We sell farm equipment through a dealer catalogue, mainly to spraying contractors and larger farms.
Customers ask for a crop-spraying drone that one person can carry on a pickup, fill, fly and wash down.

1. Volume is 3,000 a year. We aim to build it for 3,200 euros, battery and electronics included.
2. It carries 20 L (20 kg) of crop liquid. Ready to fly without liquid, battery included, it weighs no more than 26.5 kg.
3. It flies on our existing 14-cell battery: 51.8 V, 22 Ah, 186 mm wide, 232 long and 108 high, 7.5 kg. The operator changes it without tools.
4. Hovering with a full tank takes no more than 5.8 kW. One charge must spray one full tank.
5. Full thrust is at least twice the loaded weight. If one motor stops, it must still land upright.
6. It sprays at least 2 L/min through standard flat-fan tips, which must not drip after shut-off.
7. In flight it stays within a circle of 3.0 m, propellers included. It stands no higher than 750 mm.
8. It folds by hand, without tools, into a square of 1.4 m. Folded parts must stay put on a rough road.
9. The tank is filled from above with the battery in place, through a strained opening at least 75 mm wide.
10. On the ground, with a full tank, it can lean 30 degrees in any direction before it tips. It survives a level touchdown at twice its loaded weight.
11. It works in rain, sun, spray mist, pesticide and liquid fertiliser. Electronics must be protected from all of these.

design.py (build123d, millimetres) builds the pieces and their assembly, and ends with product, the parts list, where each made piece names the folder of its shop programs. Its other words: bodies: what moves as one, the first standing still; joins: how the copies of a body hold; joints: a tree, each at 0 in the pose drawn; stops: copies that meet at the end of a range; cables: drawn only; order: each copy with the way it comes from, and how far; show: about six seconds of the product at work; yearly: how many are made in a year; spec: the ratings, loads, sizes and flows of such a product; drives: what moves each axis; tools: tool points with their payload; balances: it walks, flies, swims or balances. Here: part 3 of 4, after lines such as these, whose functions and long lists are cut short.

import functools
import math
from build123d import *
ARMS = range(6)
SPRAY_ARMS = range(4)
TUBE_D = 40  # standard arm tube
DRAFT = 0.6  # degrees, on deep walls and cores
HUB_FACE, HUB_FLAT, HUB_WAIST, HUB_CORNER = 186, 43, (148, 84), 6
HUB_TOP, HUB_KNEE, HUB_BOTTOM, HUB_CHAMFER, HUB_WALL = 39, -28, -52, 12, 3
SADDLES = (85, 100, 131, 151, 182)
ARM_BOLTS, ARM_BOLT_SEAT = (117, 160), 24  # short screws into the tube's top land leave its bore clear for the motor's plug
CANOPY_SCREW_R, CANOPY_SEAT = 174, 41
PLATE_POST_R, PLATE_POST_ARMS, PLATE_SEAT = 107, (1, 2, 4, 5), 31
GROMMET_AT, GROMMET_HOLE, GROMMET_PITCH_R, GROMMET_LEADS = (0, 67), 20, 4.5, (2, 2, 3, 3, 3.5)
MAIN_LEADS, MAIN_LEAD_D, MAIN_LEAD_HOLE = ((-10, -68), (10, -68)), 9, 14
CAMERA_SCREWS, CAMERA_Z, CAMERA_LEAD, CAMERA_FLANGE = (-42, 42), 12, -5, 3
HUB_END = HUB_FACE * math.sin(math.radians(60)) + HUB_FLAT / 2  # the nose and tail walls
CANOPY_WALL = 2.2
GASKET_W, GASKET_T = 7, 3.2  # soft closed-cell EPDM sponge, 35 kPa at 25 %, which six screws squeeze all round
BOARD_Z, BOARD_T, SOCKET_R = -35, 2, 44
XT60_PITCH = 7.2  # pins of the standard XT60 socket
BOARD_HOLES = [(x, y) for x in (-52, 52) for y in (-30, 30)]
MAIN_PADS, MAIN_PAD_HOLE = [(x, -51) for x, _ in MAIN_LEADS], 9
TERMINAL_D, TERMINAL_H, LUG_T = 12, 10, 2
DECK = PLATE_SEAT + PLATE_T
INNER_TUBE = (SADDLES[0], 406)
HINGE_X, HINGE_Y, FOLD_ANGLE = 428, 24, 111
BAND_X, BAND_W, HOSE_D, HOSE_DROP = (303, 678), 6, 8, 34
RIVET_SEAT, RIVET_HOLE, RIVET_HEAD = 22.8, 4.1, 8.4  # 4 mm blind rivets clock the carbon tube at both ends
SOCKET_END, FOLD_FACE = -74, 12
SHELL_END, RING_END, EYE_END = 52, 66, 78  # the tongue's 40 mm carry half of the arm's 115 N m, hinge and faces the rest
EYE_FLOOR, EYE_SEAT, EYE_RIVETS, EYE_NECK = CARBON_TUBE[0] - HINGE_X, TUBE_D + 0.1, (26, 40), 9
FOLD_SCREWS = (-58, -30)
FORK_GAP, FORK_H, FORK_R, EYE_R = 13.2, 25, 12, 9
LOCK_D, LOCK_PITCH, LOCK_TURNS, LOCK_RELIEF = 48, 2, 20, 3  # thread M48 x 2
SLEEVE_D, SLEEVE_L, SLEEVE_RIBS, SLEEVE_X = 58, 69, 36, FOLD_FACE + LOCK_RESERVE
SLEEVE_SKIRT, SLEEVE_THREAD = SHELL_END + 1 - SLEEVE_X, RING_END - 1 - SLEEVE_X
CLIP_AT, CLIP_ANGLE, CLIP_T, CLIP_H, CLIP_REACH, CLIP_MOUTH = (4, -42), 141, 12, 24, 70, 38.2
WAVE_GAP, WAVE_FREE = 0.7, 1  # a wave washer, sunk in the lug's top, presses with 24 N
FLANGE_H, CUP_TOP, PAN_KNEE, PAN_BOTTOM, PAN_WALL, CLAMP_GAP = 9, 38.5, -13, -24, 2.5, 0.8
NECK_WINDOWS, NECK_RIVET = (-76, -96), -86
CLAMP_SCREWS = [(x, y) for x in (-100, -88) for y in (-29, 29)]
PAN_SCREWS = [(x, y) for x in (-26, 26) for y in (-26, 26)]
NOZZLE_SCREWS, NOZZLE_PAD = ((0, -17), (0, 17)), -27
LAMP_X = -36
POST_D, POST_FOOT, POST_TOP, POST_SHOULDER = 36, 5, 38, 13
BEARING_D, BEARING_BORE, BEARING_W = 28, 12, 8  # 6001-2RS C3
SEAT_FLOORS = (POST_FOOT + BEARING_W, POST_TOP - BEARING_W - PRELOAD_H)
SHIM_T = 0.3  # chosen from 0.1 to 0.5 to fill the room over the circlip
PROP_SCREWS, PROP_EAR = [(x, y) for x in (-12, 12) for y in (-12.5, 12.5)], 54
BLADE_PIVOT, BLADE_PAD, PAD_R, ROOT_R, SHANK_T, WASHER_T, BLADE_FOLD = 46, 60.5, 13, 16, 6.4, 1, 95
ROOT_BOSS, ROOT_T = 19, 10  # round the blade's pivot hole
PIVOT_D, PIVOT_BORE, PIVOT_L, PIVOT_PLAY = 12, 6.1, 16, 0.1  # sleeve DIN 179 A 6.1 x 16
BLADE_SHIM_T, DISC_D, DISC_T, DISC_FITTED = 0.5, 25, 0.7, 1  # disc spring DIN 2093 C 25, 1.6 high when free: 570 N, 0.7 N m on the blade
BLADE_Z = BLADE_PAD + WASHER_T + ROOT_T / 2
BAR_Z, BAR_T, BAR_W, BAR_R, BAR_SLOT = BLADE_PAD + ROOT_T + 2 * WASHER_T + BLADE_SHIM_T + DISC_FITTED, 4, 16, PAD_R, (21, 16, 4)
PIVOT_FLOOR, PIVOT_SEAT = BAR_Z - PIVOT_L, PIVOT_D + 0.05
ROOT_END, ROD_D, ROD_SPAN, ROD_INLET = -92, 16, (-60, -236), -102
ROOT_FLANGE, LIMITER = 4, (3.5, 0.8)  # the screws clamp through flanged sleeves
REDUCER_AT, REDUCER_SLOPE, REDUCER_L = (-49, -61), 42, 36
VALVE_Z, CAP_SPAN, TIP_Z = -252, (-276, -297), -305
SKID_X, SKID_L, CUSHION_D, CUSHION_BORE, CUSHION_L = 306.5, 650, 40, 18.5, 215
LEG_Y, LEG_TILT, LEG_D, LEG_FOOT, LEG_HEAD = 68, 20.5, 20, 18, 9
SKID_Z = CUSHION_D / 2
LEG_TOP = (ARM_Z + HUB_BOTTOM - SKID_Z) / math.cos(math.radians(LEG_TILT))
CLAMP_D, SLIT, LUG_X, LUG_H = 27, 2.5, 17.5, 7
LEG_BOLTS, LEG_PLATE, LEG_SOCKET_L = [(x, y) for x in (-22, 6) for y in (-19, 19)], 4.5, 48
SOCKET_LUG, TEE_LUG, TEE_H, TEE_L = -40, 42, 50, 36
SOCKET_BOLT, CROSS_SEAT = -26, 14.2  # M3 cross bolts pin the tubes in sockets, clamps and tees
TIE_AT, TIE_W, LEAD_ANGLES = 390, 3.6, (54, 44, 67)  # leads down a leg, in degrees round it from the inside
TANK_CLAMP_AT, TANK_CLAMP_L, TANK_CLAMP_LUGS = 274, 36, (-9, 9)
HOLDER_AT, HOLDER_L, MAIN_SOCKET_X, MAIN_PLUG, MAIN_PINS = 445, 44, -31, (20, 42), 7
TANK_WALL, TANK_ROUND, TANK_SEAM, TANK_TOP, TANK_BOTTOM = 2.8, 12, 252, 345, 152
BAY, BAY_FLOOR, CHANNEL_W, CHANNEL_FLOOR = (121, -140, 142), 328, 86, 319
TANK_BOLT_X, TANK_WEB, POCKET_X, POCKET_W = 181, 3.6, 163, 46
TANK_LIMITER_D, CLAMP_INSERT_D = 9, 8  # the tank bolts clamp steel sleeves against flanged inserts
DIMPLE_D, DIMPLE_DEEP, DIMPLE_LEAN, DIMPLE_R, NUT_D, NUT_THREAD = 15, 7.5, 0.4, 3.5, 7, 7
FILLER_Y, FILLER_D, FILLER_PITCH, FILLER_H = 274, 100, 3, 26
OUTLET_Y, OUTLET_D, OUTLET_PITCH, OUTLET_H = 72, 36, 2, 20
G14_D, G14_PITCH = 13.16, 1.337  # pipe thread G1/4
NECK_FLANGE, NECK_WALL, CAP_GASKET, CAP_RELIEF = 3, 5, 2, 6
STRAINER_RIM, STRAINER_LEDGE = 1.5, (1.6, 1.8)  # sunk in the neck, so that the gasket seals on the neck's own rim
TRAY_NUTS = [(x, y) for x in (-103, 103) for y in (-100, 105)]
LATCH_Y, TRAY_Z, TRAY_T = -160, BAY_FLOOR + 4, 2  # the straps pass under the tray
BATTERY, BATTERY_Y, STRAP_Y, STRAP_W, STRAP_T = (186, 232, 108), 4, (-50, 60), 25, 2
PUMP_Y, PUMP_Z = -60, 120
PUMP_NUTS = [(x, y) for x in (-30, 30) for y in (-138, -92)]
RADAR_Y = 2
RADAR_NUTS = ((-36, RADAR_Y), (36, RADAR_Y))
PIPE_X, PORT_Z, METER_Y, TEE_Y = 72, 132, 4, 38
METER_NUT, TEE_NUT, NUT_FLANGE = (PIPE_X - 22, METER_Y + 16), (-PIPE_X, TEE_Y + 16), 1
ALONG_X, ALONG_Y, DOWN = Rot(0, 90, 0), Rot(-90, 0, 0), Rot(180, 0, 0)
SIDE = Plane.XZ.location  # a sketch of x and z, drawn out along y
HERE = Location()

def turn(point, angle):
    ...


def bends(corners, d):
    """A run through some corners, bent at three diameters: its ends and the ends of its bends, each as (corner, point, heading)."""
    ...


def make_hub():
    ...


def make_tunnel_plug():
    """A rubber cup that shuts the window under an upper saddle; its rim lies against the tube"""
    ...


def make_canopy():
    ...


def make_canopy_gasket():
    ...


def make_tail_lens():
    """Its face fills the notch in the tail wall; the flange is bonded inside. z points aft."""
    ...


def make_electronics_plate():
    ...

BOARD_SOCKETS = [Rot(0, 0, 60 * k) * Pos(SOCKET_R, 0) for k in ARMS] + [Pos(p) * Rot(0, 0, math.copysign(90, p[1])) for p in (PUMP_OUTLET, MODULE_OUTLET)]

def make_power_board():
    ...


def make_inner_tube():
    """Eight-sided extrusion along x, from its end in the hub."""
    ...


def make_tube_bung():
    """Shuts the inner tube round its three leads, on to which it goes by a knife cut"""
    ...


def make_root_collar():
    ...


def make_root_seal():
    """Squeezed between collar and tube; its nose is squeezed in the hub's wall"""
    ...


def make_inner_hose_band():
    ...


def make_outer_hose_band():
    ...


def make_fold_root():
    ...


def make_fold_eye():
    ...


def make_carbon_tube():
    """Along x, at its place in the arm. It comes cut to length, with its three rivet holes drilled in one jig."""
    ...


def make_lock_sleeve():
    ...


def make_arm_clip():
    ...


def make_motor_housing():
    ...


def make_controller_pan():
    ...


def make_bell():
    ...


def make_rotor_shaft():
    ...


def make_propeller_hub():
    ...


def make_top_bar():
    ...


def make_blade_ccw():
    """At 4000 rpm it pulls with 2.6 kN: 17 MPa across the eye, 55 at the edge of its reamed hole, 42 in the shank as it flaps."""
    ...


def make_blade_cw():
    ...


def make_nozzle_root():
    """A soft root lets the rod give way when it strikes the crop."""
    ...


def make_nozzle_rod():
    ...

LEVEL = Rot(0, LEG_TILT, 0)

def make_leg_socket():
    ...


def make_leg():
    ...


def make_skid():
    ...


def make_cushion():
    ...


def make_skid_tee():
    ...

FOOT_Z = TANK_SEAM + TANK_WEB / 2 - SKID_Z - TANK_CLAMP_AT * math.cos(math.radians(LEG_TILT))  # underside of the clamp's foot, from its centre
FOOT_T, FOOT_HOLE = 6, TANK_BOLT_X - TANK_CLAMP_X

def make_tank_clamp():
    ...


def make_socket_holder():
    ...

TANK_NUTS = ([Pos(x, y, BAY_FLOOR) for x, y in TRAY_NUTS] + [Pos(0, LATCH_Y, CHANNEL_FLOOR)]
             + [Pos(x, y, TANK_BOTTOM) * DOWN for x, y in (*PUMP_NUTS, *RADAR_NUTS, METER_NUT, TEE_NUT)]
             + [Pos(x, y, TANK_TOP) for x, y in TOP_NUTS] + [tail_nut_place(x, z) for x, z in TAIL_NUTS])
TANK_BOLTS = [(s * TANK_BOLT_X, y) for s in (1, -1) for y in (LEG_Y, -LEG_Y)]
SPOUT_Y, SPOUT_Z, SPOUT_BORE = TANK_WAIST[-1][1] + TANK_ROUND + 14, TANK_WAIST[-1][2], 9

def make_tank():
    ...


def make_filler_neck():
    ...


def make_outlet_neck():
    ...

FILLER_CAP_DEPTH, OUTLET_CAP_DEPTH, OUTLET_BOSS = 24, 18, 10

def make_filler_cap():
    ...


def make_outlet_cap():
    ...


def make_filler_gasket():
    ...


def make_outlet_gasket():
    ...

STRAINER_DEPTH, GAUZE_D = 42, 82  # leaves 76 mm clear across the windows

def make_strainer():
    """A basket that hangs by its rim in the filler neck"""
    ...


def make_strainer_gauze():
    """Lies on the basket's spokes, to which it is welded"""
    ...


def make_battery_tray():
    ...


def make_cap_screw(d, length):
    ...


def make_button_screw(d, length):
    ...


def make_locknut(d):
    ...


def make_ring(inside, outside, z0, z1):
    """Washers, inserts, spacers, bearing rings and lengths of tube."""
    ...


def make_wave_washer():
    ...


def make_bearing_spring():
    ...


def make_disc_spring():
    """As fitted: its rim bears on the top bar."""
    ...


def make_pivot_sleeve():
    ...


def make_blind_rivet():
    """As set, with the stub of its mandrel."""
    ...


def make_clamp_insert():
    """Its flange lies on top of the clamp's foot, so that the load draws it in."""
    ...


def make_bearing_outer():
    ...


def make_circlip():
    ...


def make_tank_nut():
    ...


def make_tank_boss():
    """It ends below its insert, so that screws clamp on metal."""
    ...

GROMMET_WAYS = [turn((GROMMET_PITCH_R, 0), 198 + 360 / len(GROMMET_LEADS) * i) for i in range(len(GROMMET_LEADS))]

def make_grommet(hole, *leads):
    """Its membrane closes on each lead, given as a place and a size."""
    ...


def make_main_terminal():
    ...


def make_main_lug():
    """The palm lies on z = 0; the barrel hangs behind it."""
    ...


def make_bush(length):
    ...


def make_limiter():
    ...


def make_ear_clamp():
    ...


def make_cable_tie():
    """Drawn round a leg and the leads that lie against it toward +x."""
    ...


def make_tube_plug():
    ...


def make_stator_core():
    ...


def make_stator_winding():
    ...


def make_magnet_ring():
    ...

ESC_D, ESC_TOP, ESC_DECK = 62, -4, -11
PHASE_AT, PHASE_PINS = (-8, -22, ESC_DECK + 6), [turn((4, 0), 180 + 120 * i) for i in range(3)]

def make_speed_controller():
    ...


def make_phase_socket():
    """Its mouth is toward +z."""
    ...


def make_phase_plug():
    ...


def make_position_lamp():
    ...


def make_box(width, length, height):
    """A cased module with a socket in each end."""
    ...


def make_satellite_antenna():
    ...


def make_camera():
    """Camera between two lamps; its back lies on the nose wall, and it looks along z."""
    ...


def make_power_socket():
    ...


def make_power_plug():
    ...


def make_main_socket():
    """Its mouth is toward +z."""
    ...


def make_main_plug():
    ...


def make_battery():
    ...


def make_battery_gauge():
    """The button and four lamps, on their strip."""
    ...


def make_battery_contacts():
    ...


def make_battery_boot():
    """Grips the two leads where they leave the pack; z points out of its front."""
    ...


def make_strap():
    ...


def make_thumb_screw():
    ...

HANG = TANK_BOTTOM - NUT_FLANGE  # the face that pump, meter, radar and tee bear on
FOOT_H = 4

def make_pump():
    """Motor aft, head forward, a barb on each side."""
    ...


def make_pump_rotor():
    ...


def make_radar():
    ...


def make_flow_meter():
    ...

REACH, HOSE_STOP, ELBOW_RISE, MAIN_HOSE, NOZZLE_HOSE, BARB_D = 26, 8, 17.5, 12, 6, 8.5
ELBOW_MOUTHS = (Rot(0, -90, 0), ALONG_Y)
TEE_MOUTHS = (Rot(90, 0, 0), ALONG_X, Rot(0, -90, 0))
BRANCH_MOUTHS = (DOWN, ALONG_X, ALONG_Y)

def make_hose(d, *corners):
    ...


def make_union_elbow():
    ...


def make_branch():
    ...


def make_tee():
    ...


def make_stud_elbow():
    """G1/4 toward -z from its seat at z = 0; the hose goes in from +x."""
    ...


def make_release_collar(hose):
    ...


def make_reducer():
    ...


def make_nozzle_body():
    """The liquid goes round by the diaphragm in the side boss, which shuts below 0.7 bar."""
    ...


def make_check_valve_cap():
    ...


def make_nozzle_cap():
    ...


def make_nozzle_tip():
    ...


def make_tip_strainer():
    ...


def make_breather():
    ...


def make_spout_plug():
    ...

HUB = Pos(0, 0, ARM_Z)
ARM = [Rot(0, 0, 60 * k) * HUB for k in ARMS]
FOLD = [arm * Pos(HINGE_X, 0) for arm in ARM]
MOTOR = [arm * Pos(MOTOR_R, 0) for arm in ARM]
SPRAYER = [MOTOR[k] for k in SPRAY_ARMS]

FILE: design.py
BLADE = [[motor * Rot(0, 0, a) * Pos(BLADE_PIVOT, 0) for a in (90, -90)] for motor in MOTOR]
BLADES = [place for pair in BLADE for place in pair]
SKID = [Rot(0, 0, a) * Pos(SKID_X, 0, SKID_Z) * Rot(0, -LEG_TILT, 0) for a in (0, 180)]
LEG = [skid * Pos(0, y) for skid in SKID for y in (-LEG_Y, LEG_Y)]  # right rear, right front, left front, left rear
LEG_SOCKET = [leg * Pos(0, 0, LEG_TOP) for leg in LEG]
TEE = [leg * Rot(0, 0, 90) for leg in LEG]
TANK_CLAMP = [leg * Pos(0, 0, TANK_CLAMP_AT) for leg in LEG]
HOLDER = LEG[0] * Pos(0, 0, HOLDER_AT)
MAIN_SOCKET = HOLDER * Pos(MAIN_SOCKET_X, 0) * ALONG_Y
LUGS = ([place * Pos(0, 0, SOCKET_LUG) for place in LEG_SOCKET] + [place * Pos(0, 0, TEE_LUG) * Rot(0, 0, a) for place in TEE for a in (0, 180)]
        + [place * Pos(0, 0, z) for place in TANK_CLAMP for z in TANK_CLAMP_LUGS] + [HOLDER * Pos(0, 0, 1.5 * z) for z in TANK_CLAMP_LUGS])
LUG_SCREWS = [lug * Pos(LUG_X, 0) * ALONG_Y for lug in LUGS]
CROSS_BOLTS = [place * ALONG_Y for place in (*[socket * Pos(0, 0, SOCKET_BOLT) for socket in LEG_SOCKET], *TANK_CLAMP, *TEE)]
LEAD_SIDE = {1: -1, 2: 1, 3: -1}  # legs that carry leads, and on which side of each
LEG_BOLT_PLACES = [place * LEVEL * Pos(p) for place in LEG_SOCKET for p in LEG_BOLTS]
FOLD_SCREW_PLACES = [fold * Pos(x, 0) * Rot(a, 0, 0) * Pos(0, 0, TUBE_D / 2 + (3.6 if a % 180 else 3.5)) for fold in FOLD for a in (0, 90, 180, 270) for x in FOLD_SCREWS]
PLATE_POSTS = [HUB * Pos(turn((PLATE_POST_R, 0), 60 * k)) for k in PLATE_POST_ARMS]
BOARD_TOP = BOARD_Z + BOARD_T
TERMINALS = [HUB * Pos(*p, BOARD_TOP) for p in MAIN_PADS]
TUNNEL_PLUGS = [arm * Pos((x0 + x1) / 2, 0, -TUBE_D / 2) for arm in ARM for x0, x1 in (SADDLES[1:3], SADDLES[3:5])]
EYE_RIVET_PLACES = [fold * Pos(x, RIVET_SEAT) * ALONG_Y for fold in FOLD for x in EYE_RIVETS]
PHASE_PLACE = Pos(PHASE_AT) * ALONG_X
TAIL = HUB * Pos(0, HUB_WALL - HUB_END, HUB_TOP) * Rot(90 + DRAFT, 0, 0) * Pos(0, -HUB_TOP)
NOSE = HUB * Pos(0, HUB_END, HUB_TOP) * Rot(-90 - DRAFT, 0, 0) * Pos(0, HUB_TOP - CAMERA_Z)
FILLER = Pos(0, FILLER_Y, TANK_TOP)
FILLER_RIM = NECK_FLANGE + FILLER_H
FILLER_CAP = FILLER * Pos(0, 0, FILLER_RIM + 0.85 * CAP_GASKET - FILLER_CAP_DEPTH)
OUTLET = Pos(0, OUTLET_Y, TANK_BOTTOM) * DOWN
OUTLET_CAP = OUTLET * Pos(0, 0, NECK_FLANGE + OUTLET_H + 0.85 * CAP_GASKET - OUTLET_CAP_DEPTH)
STUD_ELBOW = OUTLET_CAP * Pos(0, 0, OUTLET_CAP_DEPTH + OUTLET_BOSS)
ELBOWS = [Pos(PIPE_X, PUMP_Y, PORT_Z), Pos(-PIPE_X, PUMP_Y, PORT_Z) * Rot(0, 180, 0)]
HOSE_TEE = Pos(-PIPE_X, TEE_Y, PORT_Z)
BARBS = [Pos(s * 38, PUMP_Y, PORT_Z) * ALONG_X for s in (1, -1)] + [Pos(PIPE_X, METER_Y + s * 21, PORT_Z) * ALONG_Y for s in (1, -1)]
BRANCHES = [Pos(168, 0, 488), Pos(-168, 0, 488) * Rot(0, 0, 90)]
REDUCER_PLACE = Pos(REDUCER_AT[0], 0, REDUCER_AT[1]) * Rot(0, 90 + REDUCER_SLOPE, 0)
REDUCER = [motor * REDUCER_PLACE for motor in SPRAYER]
PACK = Pos(0, BATTERY_Y, TRAY_Z + TRAY_T)
PACK_BOOT = Pos(MAIN_SOCKET.position.X - 64, BATTERY_Y + BATTERY[1] / 2, MAIN_SOCKET.position.Z - 6) * ALONG_Y
PACK_FACE = PACK * SIDE * Pos(0, 0, BATTERY[1] / 2 - 1)
# name: middle on the plate, and the case's size
MODULES = {"Flight controller": ((0, 0), (46, 73, 18)), "Power module": ((-47, 0), (39, 54, 14)), "Receiver": ((47, 0), (41, 51, 13)),
           "Positioning box": ((0, 110), (75, 56, 21)), "Bus hub": ((0, -108), (70, 50, 14))}
ANTENNA_AT = (-49, 62)
SOCKETS = [HUB * Pos(0, 0, BOARD_TOP) * place for place in BOARD_SOCKETS]
INSERTS = ([arm * Pos(CANOPY_SCREW_R, 0, CANOPY_SEAT) for arm in ARM] + [p * Pos(0, 0, PLATE_SEAT) for p in PLATE_POSTS] + [HUB * Pos(*p, BOARD_Z) for p in BOARD_HOLES]
           + [HUB * Pos(x, HUB_END - 0.4, CAMERA_Z) * ALONG_Y for x in CAMERA_SCREWS])


def at(place, x=0.0, y=0.0, z=0.0):
    return [round(v, 3) for v in (place * Pos(x, y, z)).position]


def way(place, x=0.0, y=0.0, z=0.0):
    return [round(v, 5) for v in (place * Pos(x, y, z)).position - place.position]


def make_outlet_hose():
    start = at(STUD_ELBOW, HOSE_STOP, 0, ELBOW_RISE)
    return make_hose(MAIN_HOSE, start, (PIPE_X - 20, *start[1:]), (PIPE_X, OUTLET_Y - 20, PORT_Z), (PIPE_X, METER_Y + 15, PORT_Z))


def make_riser(side):
    """From the tee round the tank's side, up to a branch. The right one crosses over the outlet hose."""
    branch = BRANCHES[side < 0]
    start = [(-20, TEE_Y, PORT_Z), (30, TEE_Y, 145), (105, TEE_Y, 145)] if side > 0 else [(-125, TEE_Y, PORT_Z)]
    return make_hose(HOSE_D, at(HOSE_TEE, side * HOSE_STOP), *start, (side * 216, TEE_Y, 228), (side * 208, TEE_Y, 320), at(branch, z=-85), at(branch, z=-HOSE_STOP))


def make_nozzle_hose():
    return make_hose(NOZZLE_HOSE, at(REDUCER_PLACE, z=20), at(REDUCER_PLACE, z=44), (0, 0, ROD_INLET - 9), (0, 0, ROD_SPAN[1]))


def module(name):
    return HUB * Pos(*MODULES[name][0], DECK) * make_box(*MODULES[name][1])


def copies(piece, places):
    return [place * piece for place in places]


if __name__ == "__main__":
    locknut4 = make_locknut(4)
    assembly = Compound(children=[
        HUB * make_hub(),  # Hub-1
        HUB * Pos(0, 0, CANOPY_SEAT) * make_canopy(),  # Canopy-1
        HUB * Pos(0, 0, (HUB_TOP + CANOPY_SEAT - GASKET_T) / 2) * make_canopy_gasket(),  # Canopy gasket-1
        *copies(make_button_screw(3, 8), [arm * Pos(CANOPY_SCREW_R, 0, CANOPY_SEAT + CANOPY_WALL + 0.5) for arm in ARM]),  # Canopy screw
        *copies(make_ring(3.2, 7, 0, 0.5), [arm * Pos(CANOPY_SCREW_R, 0, CANOPY_SEAT + CANOPY_WALL) for arm in ARM]),  # Sealing washer
        *copies(make_ring(3, 4, -5, 0), INSERTS),  # Insert
        TAIL * make_tail_lens(),  # Tail lens-1
        TAIL * Pos(0, 18, -1.5) * DOWN * make_box(26, 26, 9),  # Status lamp-1
        NOSE * make_camera(),  # Camera-1
        *copies(make_cap_screw(3, 8), [NOSE * Pos(x, 0, CAMERA_FLANGE) for x in CAMERA_SCREWS]),  # Camera screw
        HUB * Pos(*GROMMET_AT, HUB_BOTTOM) * make_grommet(GROMMET_HOLE, *zip(GROMMET_WAYS, GROMMET_LEADS)),  # Grommet-1
        *copies(make_grommet(MAIN_LEAD_HOLE, ((0, 0), MAIN_LEAD_D)), [HUB * Pos(*p, HUB_BOTTOM) for p in MAIN_LEADS]),  # Main lead grommet
        *copies(make_tunnel_plug(), TUNNEL_PLUGS),  # Tunnel plug
        HUB * Pos(0, 0, BOARD_Z) * make_power_board(),  # Power board-1
        *copies(make_power_socket(), SOCKETS),  # Power socket
        *copies(make_power_plug(), SOCKETS),  # Power plug
        *copies(make_main_terminal(), TERMINALS),  # Main terminal
        *copies(make_main_lug(), [p * Pos(0, 0, TERMINAL_H) for p in TERMINALS]),  # Main lug
        *copies(make_cap_screw(6, 10), [p * Pos(0, 0, TERMINAL_H + LUG_T) for p in TERMINALS]),  # Terminal screw
        *copies(make_cap_screw(3, 6), [HUB * Pos(*p, BOARD_TOP) for p in BOARD_HOLES] + [p * Pos(0, 0, DECK) for p in PLATE_POSTS]),  # Deck screw
        HUB * Pos(0, 0, PLATE_SEAT) * make_electronics_plate(),  # Electronics plate-1
        module("Flight controller"),  # Flight controller-1
        module("Power module"),  # Power module-1
        module("Receiver"),  # Receiver-1
        module("Positioning box"),  # Positioning box-1
        module("Bus hub"),  # Bus hub-1
        HUB * Pos(*ANTENNA_AT, DECK) * make_satellite_antenna(),  # Satellite antenna-1

        *copies(make_inner_tube(), [arm * Pos(INNER_TUBE[0], 0) for arm in ARM]),  # Inner tube
        *copies(make_cap_screw(4, 8), [arm * Pos(x, 0, ARM_BOLT_SEAT) for arm in ARM for x in ARM_BOLTS]),  # Arm bolt
        *copies(make_tube_bung(), [arm * Pos(INNER_TUBE[0], 0) * ALONG_X for arm in ARM]),  # Tube bung
        *copies(make_root_collar(), [arm * Pos(HUB_FACE - 0.1, 0) * ALONG_X for arm in ARM]),  # Root collar
        *copies(make_root_seal(), [arm * Pos(HUB_FACE - 0.1, 0) * ALONG_X for arm in ARM]),  # Root seal
        *copies(make_inner_hose_band(), [ARM[k] * Pos(BAND_X[0] - BAND_W / 2, 0) * ALONG_X for k in SPRAY_ARMS]),  # Inner hose band
        *copies(make_fold_root(), FOLD),  # Fold root
        *copies(make_button_screw(3, 8), FOLD_SCREW_PLACES),  # Fold screw
        *copies(make_arm_clip(), [fold * Pos(CLIP_AT) for fold in FOLD]),  # Arm clip
        *copies(make_wave_washer(), [fold * Pos(*CLIP_AT, FORK_GAP - WAVE_GAP / 2) for fold in FOLD]),  # Wave washer
        *copies(make_cap_screw(4, 55), [fold * Pos(*CLIP_AT, CLIP_H) for fold in FOLD]),  # Clip bolt
        *copies(locknut4, [fold * Pos(*CLIP_AT, -CLIP_H) * DOWN for fold in FOLD]),  # Clip nut
        *copies(make_cap_screw(6, 60), [fold * Pos(0, HINGE_Y, FORK_H + 1.6) for fold in FOLD]),  # Hinge bolt
        *copies(make_ring(6.4, 12, 0, 1.6), [fold * Pos(0, HINGE_Y, FORK_H) for fold in FOLD]),  # Hinge washer
        *copies(make_locknut(6), [fold * Pos(0, HINGE_Y, -FORK_H) * DOWN for fold in FOLD]),  # Hinge nut
        *copies(make_fold_eye(), FOLD),  # Fold eye
        *copies(make_bush(25), [fold * Pos(0, HINGE_Y, -12.5) for fold in FOLD]),  # Hinge bush
        *copies(make_lock_sleeve(), [fold * Pos(SLEEVE_X, 0) * ALONG_X for fold in FOLD]),  # Lock sleeve
        *copies(make_carbon_tube(), ARM),  # Carbon tube
        *copies(make_blind_rivet(), EYE_RIVET_PLACES + [motor * Pos(NECK_RIVET, 0, RIVET_SEAT) for motor in MOTOR]),  # Tube rivet
        *copies(make_outer_hose_band(), [ARM[k] * Pos(BAND_X[1] - BAND_W / 2, 0) * ALONG_X for k in SPRAY_ARMS]),  # Outer hose band

        *copies(make_motor_housing(), MOTOR),  # Motor housing
        *copies(make_controller_pan(), MOTOR),  # Controller pan
        *copies(make_cap_screw(4, 18), [motor * Pos(*p, FLANGE_H + 0.5) for motor in MOTOR for p in CLAMP_SCREWS]),  # Clamp screw
        *copies(make_cap_screw(3, 30), [motor * Pos(*p, PAN_BOTTOM) * DOWN for motor in MOTOR for p in PAN_SCREWS]),  # Pan screw
        *copies(make_speed_controller(), MOTOR),  # Speed controller
        *copies(make_phase_socket(), [motor * PHASE_PLACE for motor in MOTOR]),  # Phase socket
        *copies(make_phase_plug(), [motor * PHASE_PLACE for motor in MOTOR]),  # Phase plug
        *copies(make_position_lamp(), [motor * Pos(LAMP_X, 0) for motor in MOTOR]),  # Position lamp
        *copies(make_stator_core(), [motor * Pos(0, 0, POST_SHOULDER) for motor in MOTOR]),  # Stator core
        *copies(make_stator_winding(), [motor * Pos(0, 0, POST_SHOULDER) for motor in MOTOR]),  # Stator winding
        *copies(make_bearing_outer(), [motor * Pos(0, 0, z) for motor in MOTOR for z in (POST_FOOT, POST_TOP - BEARING_W)]),  # Bearing outer ring
        *copies(make_ring(BEARING_BORE, 17.1, 0, BEARING_W), [motor * Pos(0, 0, z) for motor in MOTOR for z in (POST_FOOT, POST_TOP - BEARING_W)]),  # Bearing inner ring
        *copies(make_bearing_spring(), [motor * Pos(0, 0, SEAT_FLOORS[1]) for motor in MOTOR]),  # Bearing spring
        *copies(make_ring(BEARING_BORE + 0.2, 15, SEAT_FLOORS[0], POST_TOP - BEARING_W), MOTOR),  # Bearing spacer
        *copies(make_rotor_shaft(), MOTOR),  # Rotor shaft
        *copies(make_circlip(), [motor * Pos(0, 0, POST_FOOT - SHIM_T - 1.05) for motor in MOTOR]),  # Circlip
        *copies(make_ring(12.1, 18, POST_FOOT - SHIM_T, POST_FOOT), MOTOR),  # Shim
        *copies(make_bell(), MOTOR),  # Bell
        *copies(make_magnet_ring(), MOTOR),  # Magnet ring
        *copies(make_propeller_hub(), MOTOR),  # Propeller hub
        *copies(make_cap_screw(3, 12), [motor * Pos(*p, PROP_EAR) for motor in MOTOR for p in PROP_SCREWS]),  # Propeller screw
        *copies(make_top_bar(), [motor * Pos(0, 0, BAR_Z) * Rot(0, 0, 90) for motor in MOTOR]),  # Top bar
        *copies(make_cap_screw(6, 30), [blade * Pos(0, 0, BAR_Z + BAR_T) for blade in BLADES]),  # Blade bolt
        *copies(make_ring(PIVOT_D + 0.2, ROOT_BOSS + 1, 0, WASHER_T), [blade * Pos(0, 0, z) for blade in BLADES for z in (BLADE_PAD, BLADE_Z + ROOT_T / 2)]),  # Blade washer
        *copies(make_ring(PIVOT_D + 0.1, 18, -BLADE_SHIM_T, 0), [blade * Pos(0, 0, BAR_Z - DISC_FITTED) for blade in BLADES]),  # Blade shim
        *copies(make_disc_spring(), [blade * Pos(0, 0, BAR_Z - DISC_FITTED) for blade in BLADES]),  # Blade spring
        *copies(make_pivot_sleeve(), [blade * Pos(0, 0, PIVOT_FLOOR) for blade in BLADES]),  # Blade bush
        *copies(make_blade_ccw(), [blade * Pos(0, 0, BLADE_Z) for pair in BLADE[0::2] for blade in pair]),  # Blade CCW
        *copies(make_blade_cw(), [blade * Pos(0, 0, BLADE_Z) for pair in BLADE[1::2] for blade in pair]),  # Blade CW

        *copies(make_nozzle_root(), SPRAYER),  # Nozzle root
        *copies(make_limiter(), [motor * Pos(*p, NOZZLE_PAD) for motor in SPRAYER for p in NOZZLE_SCREWS]),  # Nozzle spacer
        *copies(make_cap_screw(3, 8), [motor * Pos(*p, NOZZLE_PAD - sum(LIMITER)) * DOWN for motor in SPRAYER for p in NOZZLE_SCREWS]),  # Nozzle screw
        *copies(make_nozzle_rod(), SPRAYER),  # Nozzle rod
        *copies(make_nozzle_body(), SPRAYER),  # Nozzle body
        *copies(make_check_valve_cap(), [motor * Pos(0, 0, VALVE_Z) * ALONG_X for motor in SPRAYER]),  # Check valve cap
        *copies(make_nozzle_cap(), SPRAYER),  # Nozzle cap
        *copies(make_nozzle_tip(), SPRAYER),  # Nozzle tip
        *copies(make_tip_strainer(), SPRAYER),  # Tip strainer
        *copies(make_reducer(), REDUCER),  # Reducer
        *copies(make_ring(8, 14, 0, 3), REDUCER),  # Reducer inlet collar
        *copies(make_ring(6, 11, REDUCER_L - 3, REDUCER_L), REDUCER),  # Reducer outlet collar
        *copies(make_nozzle_hose(), SPRAYER),  # Nozzle hose

        *copies(make_leg_socket(), LEG_SOCKET),  # Leg socket
        *copies(make_cap_screw(4, 14), [p * Pos(0, 0, HUB_WALL) for p in LEG_BOLT_PLACES]),  # Leg bolt
        *copies(locknut4, [p * Pos(0, 0, 0.15 - LEG_PLATE) * DOWN for p in LEG_BOLT_PLACES]),  # Leg nut
        *copies(make_leg(), LEG),  # Leg
        *copies(make_skid_tee(), TEE),  # Skid tee
        *copies(make_skid(), [skid * ALONG_Y for skid in SKID]),  # Skid
        *copies(make_cap_screw(3, 35), [p * Pos(0, 0, -CROSS_SEAT) * DOWN for p in CROSS_BOLTS]),  # Cross bolt
        *copies(make_locknut(3), [p * Pos(0, 0, CROSS_SEAT) for p in CROSS_BOLTS]),  # Cross nut
        *copies(make_cable_tie(), [LEG[i] * Pos(0, 0, TIE_AT) * Rot(0, 0, 180 - side * LEAD_ANGLES[0]) for i, side in LEAD_SIDE.items()]),  # Cable tie
        *copies(make_cushion(), [skid * Rot(a, 0, 0) * Pos(0, 0, SKID_L / 2 + 2 - CUSHION_L) for skid in SKID for a in (90, -90)]),  # Cushion
        *copies(make_tube_plug(), [skid * Rot(a, 0, 0) * Pos(0, 0, SKID_L / 2) for skid in SKID for a in (90, -90)]),  # Skid plug
        *copies(make_tank_clamp(), TANK_CLAMP),  # Tank clamp
        HOLDER * make_socket_holder(),  # Socket holder-1
        *copies(make_cap_screw(3, 20), [p * Pos(0, 0, LUG_H) for p in LUG_SCREWS]),  # Lug screw
        *copies(make_locknut(3), [p * Pos(0, 0, -LUG_H) * DOWN for p in LUG_SCREWS]),  # Lug nut
        MAIN_SOCKET * make_main_socket(),  # Main socket-1
        MAIN_SOCKET * make_main_plug(),  # Main plug-1

        HERE * make_tank(),  # Tank-1
        *copies(make_tank_boss(), TANK_NUTS),  # Tank boss
        *copies(make_tank_nut(), TANK_NUTS),  # Tank nut
        Pos(0, SPOUT_Y, SPOUT_Z) * ALONG_Y * make_spout_plug(),  # Spout plug-1
        *copies(make_cap_screw(6, 12), [Pos(*p, TANK_SEAM - TANK_WEB / 2 - 1.6) * DOWN for p in TANK_BOLTS]),  # Tank bolt
        *copies(make_ring(6.4, 18, -1.6, 0), [Pos(*p, TANK_SEAM - TANK_WEB / 2) for p in TANK_BOLTS]),  # Tank washer
        *copies(make_ring(6.4, TANK_LIMITER_D + 0.06, -TANK_WEB / 2, TANK_WEB / 2), [Pos(*p, TANK_SEAM) for p in TANK_BOLTS]),  # Tank sleeve
        *copies(make_clamp_insert(), [clamp * LEVEL * Pos(FOOT_HOLE, 0, FOOT_Z + FOOT_T) for clamp in TANK_CLAMP]),  # Clamp insert
        FILLER * make_filler_neck(),  # Filler neck-1
        FILLER * Pos(0, 0, FILLER_RIM - STRAINER_LEDGE[1]) * make_strainer(),  # Strainer-1
        FILLER * Pos(0, 0, FILLER_RIM - STRAINER_LEDGE[1] - STRAINER_DEPTH + 1.6) * make_strainer_gauze(),  # Strainer gauze-1
        FILLER * Pos(0, 0, FILLER_RIM - 0.075 * CAP_GASKET) * make_filler_gasket(),  # Filler gasket-1
        FILLER_CAP * make_filler_cap(),  # Filler cap-1
        FILLER_CAP * Pos(0, 0, FILLER_CAP_DEPTH + 3) * make_breather(),  # Breather-1
        OUTLET * make_outlet_neck(),  # Outlet neck-1
        OUTLET * Pos(0, 0, NECK_FLANGE + OUTLET_H - 0.075 * CAP_GASKET) * make_outlet_gasket(),  # Outlet gasket-1
        OUTLET_CAP * make_outlet_cap(),  # Outlet cap-1
        STUD_ELBOW * make_stud_elbow(),  # Stud elbow-1
        STUD_ELBOW * Pos(0, 0, ELBOW_RISE) * ALONG_X * make_release_collar(MAIN_HOSE),  # Stud elbow collar-1
        HERE * make_pump(),  # Pump-1
        Pos(0, 0, PUMP_Z) * make_pump_rotor(),  # Pump rotor-1
        HERE * make_outlet_hose(),  # Outlet hose-1
        HERE * make_hose(MAIN_HOSE, (PIPE_X, METER_Y - 15, PORT_Z), at(ELBOWS[0], 0, HOSE_STOP)),  # Meter hose-1
        *copies(make_hose(MAIN_HOSE, (0, 0, HOSE_STOP), (0, 0, PIPE_X - 30)), [elbow * ELBOW_MOUTHS[0] for elbow in ELBOWS]),  # Pump hose
        HERE * make_hose(MAIN_HOSE, at(ELBOWS[1], 0, HOSE_STOP), at(HOSE_TEE, 0, -HOSE_STOP)),  # Tee hose-1
        HERE * make_riser(1),  # Right riser hose-1
        HERE * make_riser(-1),  # Left riser hose-1
        *copies(make_ear_clamp(), BARBS),  # Hose clamp
        *copies(make_union_elbow(), ELBOWS),  # Union elbow
        *copies(make_release_collar(MAIN_HOSE), [elbow * mouth for elbow in ELBOWS for mouth in ELBOW_MOUTHS]),  # Union elbow collar
        Pos(PIPE_X, METER_Y) * make_flow_meter(),  # Flow meter-1
        HOSE_TEE * make_tee(),  # Hose tee-1
        HOSE_TEE * TEE_MOUTHS[0] * make_release_collar(MAIN_HOSE),  # Hose tee collar-1
        *copies(make_release_collar(HOSE_D), [HOSE_TEE * mouth for mouth in TEE_MOUTHS[1:]]),  # Hose tee outlet collar
        *copies(make_branch(), BRANCHES),  # Hose branch
        *copies(make_release_collar(HOSE_D), [branch * mouth for branch in BRANCHES for mouth in BRANCH_MOUTHS]),  # Hose branch collar
        Pos(0, RADAR_Y, HANG) * make_radar(),  # Radar-1
        *copies(make_button_screw(4, 10), [Pos(*p, HANG - FOOT_H) * DOWN for p in (*PUMP_NUTS, *RADAR_NUTS, METER_NUT, TEE_NUT)] + [Pos(*p, TRAY_Z + TRAY_T) for p in TRAY_NUTS]),  # Tank screw
        Pos(0, 0, TRAY_Z) * make_battery_tray(),  # Battery tray-1
        *copies(make_ring(4.2, 10, BAY_FLOOR + NUT_FLANGE, TRAY_Z), [Pos(p) for p in TRAY_NUTS]),  # Tray post
        Pos(0, LATCH_Y) * make_ring(4.2, 10, CHANNEL_FLOOR + NUT_FLANGE, TRAY_Z),  # Tray spacer-1
        Pos(0, LATCH_Y, TRAY_Z + TRAY_T) * make_thumb_screw(),  # Thumb screw-1
        PACK * make_battery(),  # Battery-1
        PACK_FACE * make_battery_gauge(),  # Battery gauge-1
        PACK_FACE * make_battery_contacts(),  # Battery contacts-1
        PACK_BOOT * make_battery_boot(),  # Battery cord grip-1
        *copies(make_strap(), [Pos(0, y, TRAY_Z + TRAY_T) for y in STRAP_Y]),  # Strap
    ])


# ---------------------------------------------------------------- the product

def named(piece, first, count=1):
    """Names of copies, counted from 0."""
    return [f"{piece}-{first + i + 1}" for i in range(count)]


def of_arm(k, *pieces):
    """The copies on arm k; a piece is a name, or a name and how many each arm has."""
    return [name for piece in pieces for name in (named(piece, k) if isinstance(piece, str) else named(piece[0], k * piece[1], piece[1]))]


def blade_of(k, j):
    return named("Blade CW" if k % 2 else "Blade CCW", k // 2 * 2 + j)[0]


def eye_rivets(k):
    return named("Tube rivet", len(EYE_RIVETS) * k, len(EYE_RIVETS))


def neck_rivet(k):
    return named("Tube rivet", len(EYE_RIVET_PLACES) + k)


def made(material, finish, **more):
    return {"material": material, "finish": finish, **more}


def bought(name, material, finish, grams, **more):
    return {"bought": name, "material": material, "finish": finish, "grams": grams, **more}


def thread(male, d, pitch, start, end):
    return {"male": male, "d": d, "pitch": pitch, "from": list(start), "to": list(end)}


NYLON = made("PA6-GF30", "#2b2b2d plastic")
RUBBER, CASTING, ANODISED = made("rubber EPDM", "black rubber"), made("aluminium A380", "#2e2e30 paint"), "#333335 anodised aluminium"
MADE = {
    "Hub": NYLON, "Canopy": made("ASA", "#1560ff plastic"), "Canopy gasket": made("foam", "black foam"), "Tail lens": made("PC", "#b8b8b8 plastic"),
    "Electronics plate": made("aluminium 5052-H32", ANODISED), "Power board": made("FR4", "black plastic"),
    "Inner tube": made("aluminium 6061-T6", "#48484a anodised aluminium"), "Root collar": NYLON, "Root seal": RUBBER, "Inner hose band": RUBBER,
    "Outer hose band": RUBBER, "Tunnel plug": RUBBER, "Tube bung": RUBBER,
    "Fold root": NYLON, "Fold eye": {**NYLON, "threads": [thread(True, LOCK_D, LOCK_PITCH, (SHELL_END + 1, 0, 0), (RING_END, 0, 0))]},
    "Lock sleeve": {**NYLON, "threads": [thread(False, LOCK_D, LOCK_PITCH, (0, 0, SLEEVE_SKIRT), (0, 0, SLEEVE_THREAD))]}, "Arm clip": NYLON,
    "Motor housing": CASTING, "Controller pan": CASTING, "Bell": CASTING, "Propeller hub": CASTING, "Rotor shaft": made("stainless steel 303", "stainless steel"),
    "Top bar": made("aluminium 5052-H32", ANODISED), "Blade CCW": NYLON, "Blade CW": NYLON,
    "Nozzle root": made("silicone", "black rubber"), "Nozzle rod": made("aluminium 6061-T6", ANODISED),
    "Leg socket": NYLON, "Leg": made("aluminium 6061-T6", ANODISED), "Skid tee": NYLON, "Skid": made("aluminium 6061-T6", ANODISED),
    "Cushion": made("foam", "black foam"),
    "Tank clamp": NYLON, "Socket holder": NYLON, "Tank": made("HDPE", "#f4f4f2 plastic"),
    "Filler neck": made("HDPE", "#f4f4f2 plastic", threads=[thread(True, FILLER_D, FILLER_PITCH, (0, 0, NECK_FLANGE + 2 * FILLER_PITCH), (0, 0, FILLER_RIM))]),
    "Outlet neck": made("HDPE", "#f4f4f2 plastic", threads=[thread(True, OUTLET_D, OUTLET_PITCH, (0, 0, NECK_FLANGE + 2 * OUTLET_PITCH),
                                                                   (0, 0, NECK_FLANGE + OUTLET_H))]),
    "Filler cap": made("PP", "black plastic", threads=[thread(False, FILLER_D, FILLER_PITCH, (0, 0, 0), (0, 0, FILLER_CAP_DEPTH - CAP_RELIEF))]),
    "Outlet cap": made("PP", "black plastic", threads=[thread(False, OUTLET_D, OUTLET_PITCH, (0, 0, 0), (0, 0, OUTLET_CAP_DEPTH - CAP_RELIEF))]),
    "Strainer": made("PP", "white plastic"), "Filler gasket": RUBBER, "Outlet gasket": RUBBER, "Battery tray": made("aluminium 5052-H32", ANODISED),
}
# Bolts have nylon-insert nuts; every screw in a tapped hole or an insert goes in with thread-locking compound
STANDARD = {
    "Sealing washer": "NYLON M3",
    "Canopy screw": "ISO7380 M3x8", "Insert": "INSERT M3x5", "Camera screw": "ISO4762 M3x8", "Deck screw": "ISO4762 M3x6", "Arm bolt": "ISO4762 M4x8",
    "Terminal screw": "ISO4762 M6x10",
    "Fold screw": "ISO7380 M3x8", "Clip bolt": "ISO4762 M4x55", "Clip nut": "ISO10511 M4", "Hinge washer": "ISO7089 M6", "Hinge nut": "ISO7040 M6",
    "Hinge bolt": "ISO4762 M6x60",  # class 12.9, zinc flake
    "Clamp screw": "ISO4762 M4x18", "Pan screw": "ISO4762 M3x30", "Bearing outer ring": "BEARING 6001", "Bearing inner ring": "BEARING 6001",
    "Propeller screw": "ISO4762 M3x12",
    "Blade bolt": "ISO4762 M6x30",  # A4-80, tightened to 9 N m on its sleeve
    "Nozzle screw": "ISO4762 M3x8", "Leg bolt": "ISO4762 M4x14", "Leg nut": "ISO10511 M4", "Cross bolt": "ISO4762 M3x35",
    "Cross nut": "ISO10511 M3", "Lug screw": "ISO4762 M3x20",
    "Lug nut": "ISO10511 M3", "Tank bolt": "ISO4762 M6x12", "Tank screw": "ISO7380 M4x10",
}
FINISH_OF = {"INSERT": "brass", "NYLON": "white plastic"}
STATOR, NOZZLE = "wound outrunner stator 83 x 21, 36 slots, 100 rpm/V, 52 V, 60 A, 120 A for 10 s", "nozzle body with diaphragm check valve, 100-mesh tip strainer, bayonet cap and flat-fan tip 110-015"
PUMP, PACK_NAME = "brushless motor 52 V 120 W with driver and diaphragm pump head, 8 L/min", "smart lithium polymer battery 14S 51.8 V 22 Ah 25C, in a hard case 232 x 186 x 108, with protection and thermistor"
FITTINGS = {"Stud elbow": "push-in elbow G1/4, 12 mm hose", "Union elbow": "push-in union elbow, 12 mm hose", "Hose tee": "push-in reducing tee, 12 to 8 mm hose",
            "Hose branch": "push-in three-way union, 8 mm hose"}
HOSES = [("Outlet hose", "12 x 8", 9), ("Meter hose", "12 x 8", 3), ("Pump hose", "12 x 8", 3), ("Tee hose", "12 x 8", 6), ("Right riser hose", "8 x 5", 21),
         ("Left riser hose", "8 x 5", 15), ("Nozzle hose", "6 x 4", 3)]
REDUCER_NAME, BLUE = "push-in reducer, 8 to 6 mm hose", "#1a5fe0 plastic"
WELD_BOSS = "spin-weld boss 15 x 8, HDPE, with a blind stainless insert M4"
BOUGHT = {
    "Status lamp": bought("status lamp module, LED 5 V 1 W", "ABS", "black plastic", 12),
    "Camera": bought("camera with two LED lamps, 12 V 6 W", "ABS", "black plastic", 70),
    "Grommet": bought("push-in membrane grommet IP66 for a 20 mm hole, pierced for five leads", "rubber", "black rubber", 2.2),
    "Main lead grommet": bought("push-in membrane grommet IP66 for a 14 mm hole, leads of 7 to 10 mm", "rubber", "black rubber", 1),
    "Main terminal": bought("solder-in screw terminal M6, tinned brass, 250 A", "brass", "nickel", 6, threads=[thread(False, 6, 1, (0, 0, TERMINAL_H), (0, 0, -BOARD_T - 1))]),
    "Main lug": bought("tubular cable lug 16 mm2, M6, bent 90 degrees", "copper", "nickel", 7),
    "Phase socket": bought("MT60 three-pole socket, 60 A, 120 A for 10 s", "PA6", "#f0b400 plastic", 3),
    "Phase plug": bought("MT60 three-pole plug, 60 A, 120 A for 10 s", "PA6", "#f0b400 plastic", 3),
    "Power socket": bought("XT60 board socket, 60 A, 100 A peak", "PA6", "#f0b400 plastic", 4),
    "Power plug": bought("XT60 cable plug, 60 A, 100 A peak", "PA6", "#f0b400 plastic", 4),
    "Flight controller": bought("flight controller with inertial unit, barometer and compass, 5 V 5 W", "aluminium", "black paint", 87),
    "Power module": bought("power module, 52 V to 12 V 3 A and 5 V 3 A", "aluminium", "black paint", 44),
    "Receiver": bought("radio receiver 2.4 GHz, 5 V 1 W", "ABS", "dark grey plastic", 25),
    "Positioning box": bought("RTK positioning module, 12 V 3 W", "aluminium", "black paint", 110),
    "Bus hub": bought("CAN bus hub, 12 V 1 W", "ABS", "black plastic", 55),
    "Satellite antenna": bought("satellite antenna", "ABS", "black plastic", 30),
    "Hinge bush": bought("bronze bush 6 x 10 x 25", "bronze", "brass", 9),
    "Blade bush": bought("hardened and ground sleeve DIN 179 A 6.1 x 12 x 16, stainless", "stainless steel 420", "stainless steel", 10),
    "Blade spring": bought("disc spring DIN 2093 C, 25 x 12.2 x 0.7, 600 N, stainless", "stainless spring steel 301", "stainless steel", 2, flexible=True),
    "Blade shim": bought("shim ring 12 x 18 x 0.5, stainless, DIN 988", "stainless steel 304", "stainless steel", 0.6),
    "Bearing spring": bought("wave spring washer for bearing 6001, 27.6 x 23 x 0.3, 40 N", "spring steel", "steel", 0.4, flexible=True),
    "Bearing spacer": bought("spacer sleeve 12.2 x 15 x 17, aluminium", "aluminium", "aluminium", 2.7),
    "Tube rivet": bought("stainless blind rivet 4 x 8, dome, grip 2.5 to 4.5", "stainless steel 304", "black paint", 1.3, set=True),
    "Carbon tube": bought("carbon fibre tube 40 x 37 x 430, twill, cut and drilled", "carbon fibre", "#2a2a2c plastic", 121),
    "Speed controller": bought("potted field-oriented speed controller, 14S, 80 A, 120 A for 10 s", "aluminium", "black plastic", 120),
    "Position lamp": bought("position lamp, LED 5 V 1 W", "PC", "#c8c8c8 plastic", 8),
    "Stator core": bought(STATOR, "steel", "steel", 345), "Stator winding": bought(STATOR, "copper", "copper", 225),
    "Magnet ring": bought("outrunner rotor ring 92 x 27.5, 42 magnets", "steel", "steel", 188),
    "Circlip": bought("shaft circlip DIN 471 12 x 1, groove 11.5 x 1.1", "spring steel", "blackened spring steel", 0.5, flexible=True),
    "Wave washer": bought("light wave spring washer 4.3 x 9 x 0.25, free height 1, 80 N/mm", "spring steel", "zinc steel", 0.1, flexible=True),
    "Shim": bought("shim ring 12 x 18 x 0.3, steel, DIN 988", "steel", "steel", 0.3),
    "Nozzle spacer": bought("flanged compression limiter for M3, 5 mm shank, 3.5 mm long", "stainless steel 304", "stainless steel", 0.6),
    "Hose clamp": bought("stepless ear clamp for a 12 mm hose", "stainless steel 304", "stainless steel", 1.2, flexible=True),
    "Cable tie": bought("cable tie 3.6 x 140, nylon, 180 N", "PA6", "black plastic", 0.4, flexible=True),
    "Blade washer": bought("ptfe washer M12, 12.2 x 20 x 1", "PTFE", "black plastic", 0.4),
    "Nozzle body": bought(NOZZLE, "PA6", "black plastic", 22), "Check valve cap": bought(NOZZLE, "PA6", "black plastic", 12),
    "Nozzle cap": bought(NOZZLE, "PA6", "#22b81e plastic", 7), "Nozzle tip": bought(NOZZLE, "acetal", "#22b81e plastic", 1.5),
    "Tip strainer": bought(NOZZLE, "stainless steel 304", "stainless steel", 1),
    "Strainer gauze": bought("polypropylene gauze disc 82 mm, 50 mesh", "PP", "white plastic", 0.9),
    "Reducer": bought(REDUCER_NAME, "PBT", "black plastic", 4), "Reducer inlet collar": bought(REDUCER_NAME, "acetal", BLUE, 0.5),
    "Reducer outlet collar": bought(REDUCER_NAME, "acetal", BLUE, 0.3),
    "Skid plug": bought("tube end plug or cap, plug for tube dia. 20 x 1-2", "polyethylene", "black plastic", 1.5),
    "Main socket": bought("QS12 anti-spark socket, 250 A, 500 A for 10 s", "PA6", "#e0a010 plastic", 42),
    "Main plug": bought("QS12 anti-spark plug, 250 A, 500 A for 10 s", "PA6", "black plastic", 40),
    "Tank boss": bought(WELD_BOSS, "HDPE", "#f4f4f2 plastic", 0.7),
    "Tank nut": bought(WELD_BOSS, "stainless steel 304", "stainless steel", 1.6, threads=[thread(False, 4, 0.7, (0, 0, NUT_FLANGE), (0, 0, NUT_FLANGE - NUT_THREAD))]),
    "Clamp insert": bought("flanged heat-set insert M6, knurled, for an 8 mm hole, 7 long", "brass", "brass", 1.8, threads=[thread(False, 6, 1, (0, 0, 1), (0, 0, -FOOT_T))]),
    "Tank sleeve": bought("knurled compression limiter for M6, 9 x 3.6", "stainless steel 304", "stainless steel", 0.9),
    "Spout plug": bought("weld-in plug 9 mm", "HDPE", "#f4f4f2 plastic", 1), "Breather": bought("snap-in breather valve for a 10 mm hole", "rubber", "black rubber", 3),
    "Tank washer": bought("large or penny washer ISO7093 M6, 18 x 1.6, stainless steel", "stainless steel 304", "stainless steel", 2.8),
    "Pump": bought(PUMP, "PA6", "black plastic", 330), "Pump rotor": bought(PUMP, "steel", "steel", 130),
    **{name: bought(f"polyurethane hose {size}, cut to length", "TPU", "clear", grams, flexible=True) for name, size, grams in HOSES},
    **{name: bought(what, "PBT", "black plastic", 20) for name, what in FITTINGS.items()},
    **{name + " collar": bought(what, "acetal", BLUE, 0.7) for name, what in FITTINGS.items()},
    "Hose tee outlet collar": bought(FITTINGS["Hose tee"], "acetal", BLUE, 0.5),
    "Flow meter": bought("turbine flow meter 0.5 to 10 L/min, 5 V", "acetal", "black plastic", 35),
    "Radar": bought("height radar 24 GHz, 12 V 2 W", "PC", "black plastic", 85),
    "Tray spacer": bought("aluminium spacer 4.2 x 10 x 12", "aluminium", "black paint", 2.1), "Tray post": bought("aluminium spacer 4.2 x 10 x 3", "aluminium", "black paint", 0.5),
    "Thumb screw": bought("knurled thumb screw M4 x 20, with collar, head 16 x 9.5", "stainless steel 304", "black paint", 9,
                          threads=[thread(True, 4, 0.7, (0, 0, 0), (0, 0, -20))]),
    "Battery": bought(PACK_NAME, "ABS", "#222224 plastic", 7500), "Battery gauge": bought(PACK_NAME, "PC", "light grey plastic", 1),
    "Battery contacts": bought(PACK_NAME, "brass", "nickel", 1),
    "Battery cord grip": bought(PACK_NAME, "rubber", "black rubber", 2), "Strap": bought("hook-and-loop strap 25 x 2", "webbing", "black fabric", 22, flexible=True),
}
BOUGHT["Stud elbow"]["threads"] = [thread(True, G14_D, G14_PITCH, (0, 0, 0), (0, 0, -7))]

UP, LOW = [0, 0, 1], [0, 0, -1]
UNLOCKED = 360 * LOCK_TURNS
# the last 3 degrees of the fold snap the tube into the neighbour's clip: each jaw springs open by 0.9 mm, at 140 N and 0.7 % strain
AT_CLIP = FOLD_ANGLE - 3
bodies, joins, joints, stops, drives = {"frame": []}, [], [], [], []


def loosened(k):
    """What moves before arm k can fold: its sleeve is unscrewed and its blades lie along it."""
    n = k % 6 + 1
    return {f"lock {n}": UNLOCKED, f"blade {n}a": 90, f"blade {n}b": -90}

for k in ARMS:
    n, sprays = k + 1, k in SPRAY_ARMS
    nozzle = ["Outer hose band", "Nozzle root", ("Nozzle spacer", 2), ("Nozzle screw", 2), "Nozzle rod", "Nozzle body", "Check valve cap", "Nozzle cap", "Nozzle tip",
              "Tip strainer", "Reducer", "Reducer inlet collar", "Reducer outlet collar", "Nozzle hose"]
    bodies[f"arm {n}"] = of_arm(k, "Fold eye", "Hinge bush", "Carbon tube", "Motor housing", "Controller pan", ("Clamp screw", 4), ("Pan screw", 4), "Speed controller",
                                "Phase socket", "Phase plug", "Position lamp", "Stator core", "Stator winding", ("Bearing outer ring", 2), "Bearing spring",
                                *nozzle * sprays) + eye_rivets(k) + neck_rivet(k)
    bodies[f"sleeve {n}"], bodies[f"clip {n}"] = of_arm(k, "Lock sleeve"), of_arm(k, "Arm clip")
    bodies[f"rotor {n}"] = of_arm(k, "Rotor shaft", "Shim", "Circlip", ("Bearing inner ring", 2), "Bell", "Magnet ring", "Propeller hub", ("Propeller screw", 4),
                                  "Bearing spacer", "Top bar", ("Blade bolt", 2), ("Blade bush", 2), ("Blade washer", 4), ("Blade shim", 2), ("Blade spring", 2))
    joints += [
        {"name": f"fold {n}", "type": "hinge", "on": "frame", "moves": f"arm {n}", "at": at(FOLD[k], 0, HINGE_Y), "axis": UP, "range": [0, FOLD_ANGLE],
         "after": {**loosened(k), **loosened(k + 1), f"fold {n % 6 + 1}": 45}},
        {"name": f"lock {n}", "type": "screw", "on": f"arm {n}", "moves": f"sleeve {n}", "at": at(FOLD[k], FOLD_FACE), "axis": way(ARM[k], 1), "pitch": LOCK_PITCH,
         "range": [0, UNLOCKED], "comes_out": True},
        {"name": f"clip {n}", "type": "hinge", "on": "frame", "moves": f"clip {n}", "at": at(FOLD[k], *CLIP_AT), "axis": UP, "range": [0, CLIP_ANGLE],
         "holds_by": of_arm(k, "Wave washer", "Arm clip")},
        {"name": f"rotor {n}", "type": "hinge", "on": f"arm {n}", "moves": f"rotor {n}", "at": at(MOTOR[k], z=POST_TOP), "axis": UP},
    ]
    stops += [{"joint": f"fold {n}", "at": angle, "between": of_arm(k, "Fold eye", "Fold root")} for angle in (0, FOLD_ANGLE)]
    stops += [{"joint": f"clip {n}", "at": angle, "between": of_arm(k, "Arm clip", "Fold root")} for angle in (0, CLIP_ANGLE)]
    # the blades as drawn give 8.3 kg, hover, at 2430 rpm and 3.4 N m; 11 kg at 2800 rpm and 4.5 N m; 22 kg at 3950 rpm and 9 N m
    # rated torque is 50 A in the phases, peak torque 102 A, which is about 85 A from the battery
    drives.append({"joint": f"rotor {n}", "by": of_arm(k, "Stator core", "Magnet ring"), "rated": 4.8, "peak": 9.7, "speed": 24000})
    for j, letter in enumerate("ab"):
        blade = blade_of(k, j)
        bodies[f"blade {n}{letter}"] = [blade]
        joints.append({"name": f"blade {n}{letter}", "type": "hinge", "on": f"rotor {n}", "moves": f"blade {n}{letter}", "at": at(BLADE[k][j], z=BLADE_Z), "axis": UP,
                       "range": [-BLADE_FOLD, BLADE_FOLD], "holds_by": [*named("Blade washer", 4 * k + 2 * j + 1), blade]})
        stops += [{"joint": f"blade {n}{letter}", "at": angle, "between": [blade, *of_arm(k, "Propeller hub")]} for angle in (-BLADE_FOLD, BLADE_FOLD)]
        joins += [[*named("Bearing inner ring", 2 * k + j), *of_arm(k, "Rotor shaft"), "press"], [*named("Tunnel plug", 2 * k + j), "Hub-1", "press"]]
    # retaining compound keeps the lower outer ring, which takes the thrust, from creeping round; the upper one floats on its spring
    joins.append([*named("Bearing outer ring", 2 * k), *of_arm(k, "Motor housing"), "glue"])
    pairs = [("Root seal", "Inner tube", "press"), ("Root collar", "Root seal", "press"), ("Hinge bush", "Fold eye", "press"), ("Carbon tube", "Fold eye", "glue"),
             ("Tube bung", "Inner tube", "press"), ("Phase socket", "Speed controller", "glue"),
             ("Phase plug", "Phase socket", "press"), ("Speed controller", "Controller pan", "glue"), ("Position lamp", "Controller pan", "glue"),
             ("Stator core", "Motor housing", "glue"), ("Rotor shaft", "Bell", "press"), ("Circlip", "Rotor shaft", "snap"), ("Magnet ring", "Bell", "glue")]
    pairs += [("Inner hose band", "Inner tube", "press"), ("Outer hose band", "Carbon tube", "press"), ("Nozzle rod", "Nozzle root", "press"),
              ("Nozzle body", "Nozzle rod", "press"),
              ("Nozzle hose", "Reducer", "press"), ("Nozzle hose", "Nozzle body", "press")] * sprays
    joins += [[*of_arm(k, a, b), how] for a, b, how in pairs]

bodies["pump rotor"], bodies["filler cap"] = ["Pump rotor-1"], ["Filler cap-1", "Breather-1", "Filler gasket-1"]
joints += [{"name": "pump", "type": "hinge", "on": "frame", "moves": "pump rotor", "at": [0, -110, PUMP_Z], "axis": [0, 1, 0]},
           {"name": "filler", "type": "screw", "on": "frame", "moves": "filler cap", "at": at(FILLER_CAP), "axis": UP, "pitch": FILLER_PITCH, "range": [0, 360 * 7],
            "comes_out": True}]
drives.append({"joint": "pump", "by": ["Pump-1", "Pump rotor-1"], "rated": 0.3, "peak": 0.5, "speed": 21000})
GROMMETS = ["Grommet-1", *named("Main lead grommet", 0, len(MAIN_LEADS))]
joins += [[name, "Hub-1", "press"] for name in named("Insert", 0, len(INSERTS))] + [[name, "Hub-1", "snap"] for name in GROMMETS]
joins += [[name, "Tank-1", "weld"] for name in named("Tank boss", 0, len(TANK_NUTS))] + [[name, "Tank-1", "press"] for name in named("Tank sleeve", 0, 4)]
joins += [[name, "Power board-1", "solder"] for name in named("Main terminal", 0, len(TERMINALS))] + [["Strainer gauze-1", "Strainer-1", "weld"]]
joins += [[f"{name}-1", "Electronics plate-1", "glue"] for name in (*MODULES, "Satellite antenna")]  # double-sided pads that peel off again
joins += [[*of_arm(i, piece, "Leg"), "clamp"] for i in range(4) for piece in ("Leg socket", "Skid tee", "Tank clamp")]
joins += [[*named(piece, i), *named("Skid", i // 2), "press"] for i in range(4) for piece in ("Cushion", "Skid plug")]
joins += [join for i in range(len(SOCKETS)) for join in ([*of_arm(i, "Power socket", "Power plug"), "press"], [*of_arm(i, "Power socket"), "Power board-1", "solder"])]
joins += [[*of_arm(i, "Clamp insert", "Tank clamp"), "press"] for i in range(4)]
joins += [[f"Battery {part}-1", "Battery-1", "glue"] for part in ("gauge", "contacts", "cord grip")]  # built into the bought pack
LINE = ["Stud elbow-1", "Outlet hose-1", "Flow meter-1", "Meter hose-1", "Union elbow-1", "Pump hose-1", "Pump-1", "Pump hose-2", "Union elbow-2", "Tee hose-1",
        "Hose tee-1"]
for line in (LINE, ["Hose branch-1", "Right riser hose-1", "Hose tee-1", "Left riser hose-1", "Hose branch-2"]):
    joins += [[a, b, "press"] for a, b in zip(line, line[1:])]
joins += [[*named("Hose clamp", i), hose, "crimp"] for i, hose in enumerate(("Pump hose-1", "Pump hose-2", "Outlet hose-1", "Meter hose-1"))]
joins += [[*named("Cable tie", j), *named("Leg", i), "tie"] for j, i in enumerate(LEAD_SIDE)]
joins += [[*named("Strap", i), other, "tie"] for i in range(2) for other in ("Battery-1", "Battery tray-1")]
joins += [["Tail lens-1", "Hub-1", "glue"], ["Status lamp-1", "Tail lens-1", "glue"], ["Socket holder-1", "Leg-1", "clamp"],
          ["Main socket-1", "Socket holder-1", "glue"], ["Main plug-1", "Main socket-1", "press"],
          ["Filler neck-1", "Tank-1", "weld"], ["Outlet neck-1", "Tank-1", "weld"], ["Spout plug-1", "Tank-1", "weld"], ["Breather-1", "Filler cap-1", "snap"],
          ["Filler gasket-1", "Filler cap-1", "press"], ["Outlet gasket-1", "Outlet cap-1", "press"]]  # necks and plug are spin-welded


def cable(d, finish, *corners):
    """A corner is a point, or a body's name and a point."""
    on, points = zip(*[c if isinstance(c[0], str) else ("frame", c) for c in corners])
    return {"d": d, "finish": finish, "through": [[on[i], [round(v, 2) for v in point], [round(v, 3) for v in heading]] for i, point, heading in bends(points, d)]}


def socket_of(name, end, x=0.0, out=0.0):
    """A point in a module's front (1) or rear (-1) socket, or so far out of it."""
    (x0, y0), (_, length, height) = MODULES[name]
    return at(HUB, x0 + x, y0 + end * (length / 2 - 1 + out), DECK + height / 2)


def down_leg(i, lead=0):
    """From the front grommet to leg i, through its tie, past the tank clamp and in under the tank's rim."""
    angle = 180 - LEAD_SIDE[i] * LEAD_ANGLES[lead]
    return [at(LEG[i], *turn((r, 0), angle), z) for r, z in ((30, 470), (LEG_D / 2 + 1.9, TIE_AT + 25), (LEG_D / 2 + 1.9, TIE_AT - 25), (18, 315), (18, 215))]


# Supply rails, drivers and leads
# 51.8 V (58.8 full): 120 A in hover, 190 A with all drives at their rating, 500 A for 10 s at full throttle. Pulling the plug stops all drives.
#   battery (25C, 550 A; its protection cuts a short circuit), QS12 anti-spark plug, two 16 mm2 silicone leads with lugs, M6 terminals on the power board
#   each motor, 19 A in hover, 31 A rated, 83 A at peak: its controller, by an XT60 plug and two 12 AWG leads through the arm;
#   three 12 AWG phase leads from the stator to an MT60 plug on the controller
#   pump, 2.5 A: its own driver, by a 5 A fuse and an XT60 plug; power module, 1 A: by a 3 A fuse and an XT60 plug
# 12 V 3 A from the power module to the bus hub, and from its outlets to positioning box, radar and camera.
# 5 V 3 A from the power module to the flight controller, and from it to receiver, flow meter and status lamp.
# Flight controller: a pulse lead to each motor controller and to the pump; inputs from flow meter, receiver, positioning box and bus hub.
# The camera's video lead goes to the receiver. Each position lamp hangs on its motor controller. The motors have no brake or encoder.
RED, BLACK, GREY, CLEAR = "red rubber", "black rubber", "dark grey rubber", "clear"
PINS = ((XT60_PITCH / 2, RED), (-XT60_PITCH / 2, BLACK))
ESC_Z, UNDER_DECK = ESC_TOP - 3.5, 19
cables = []
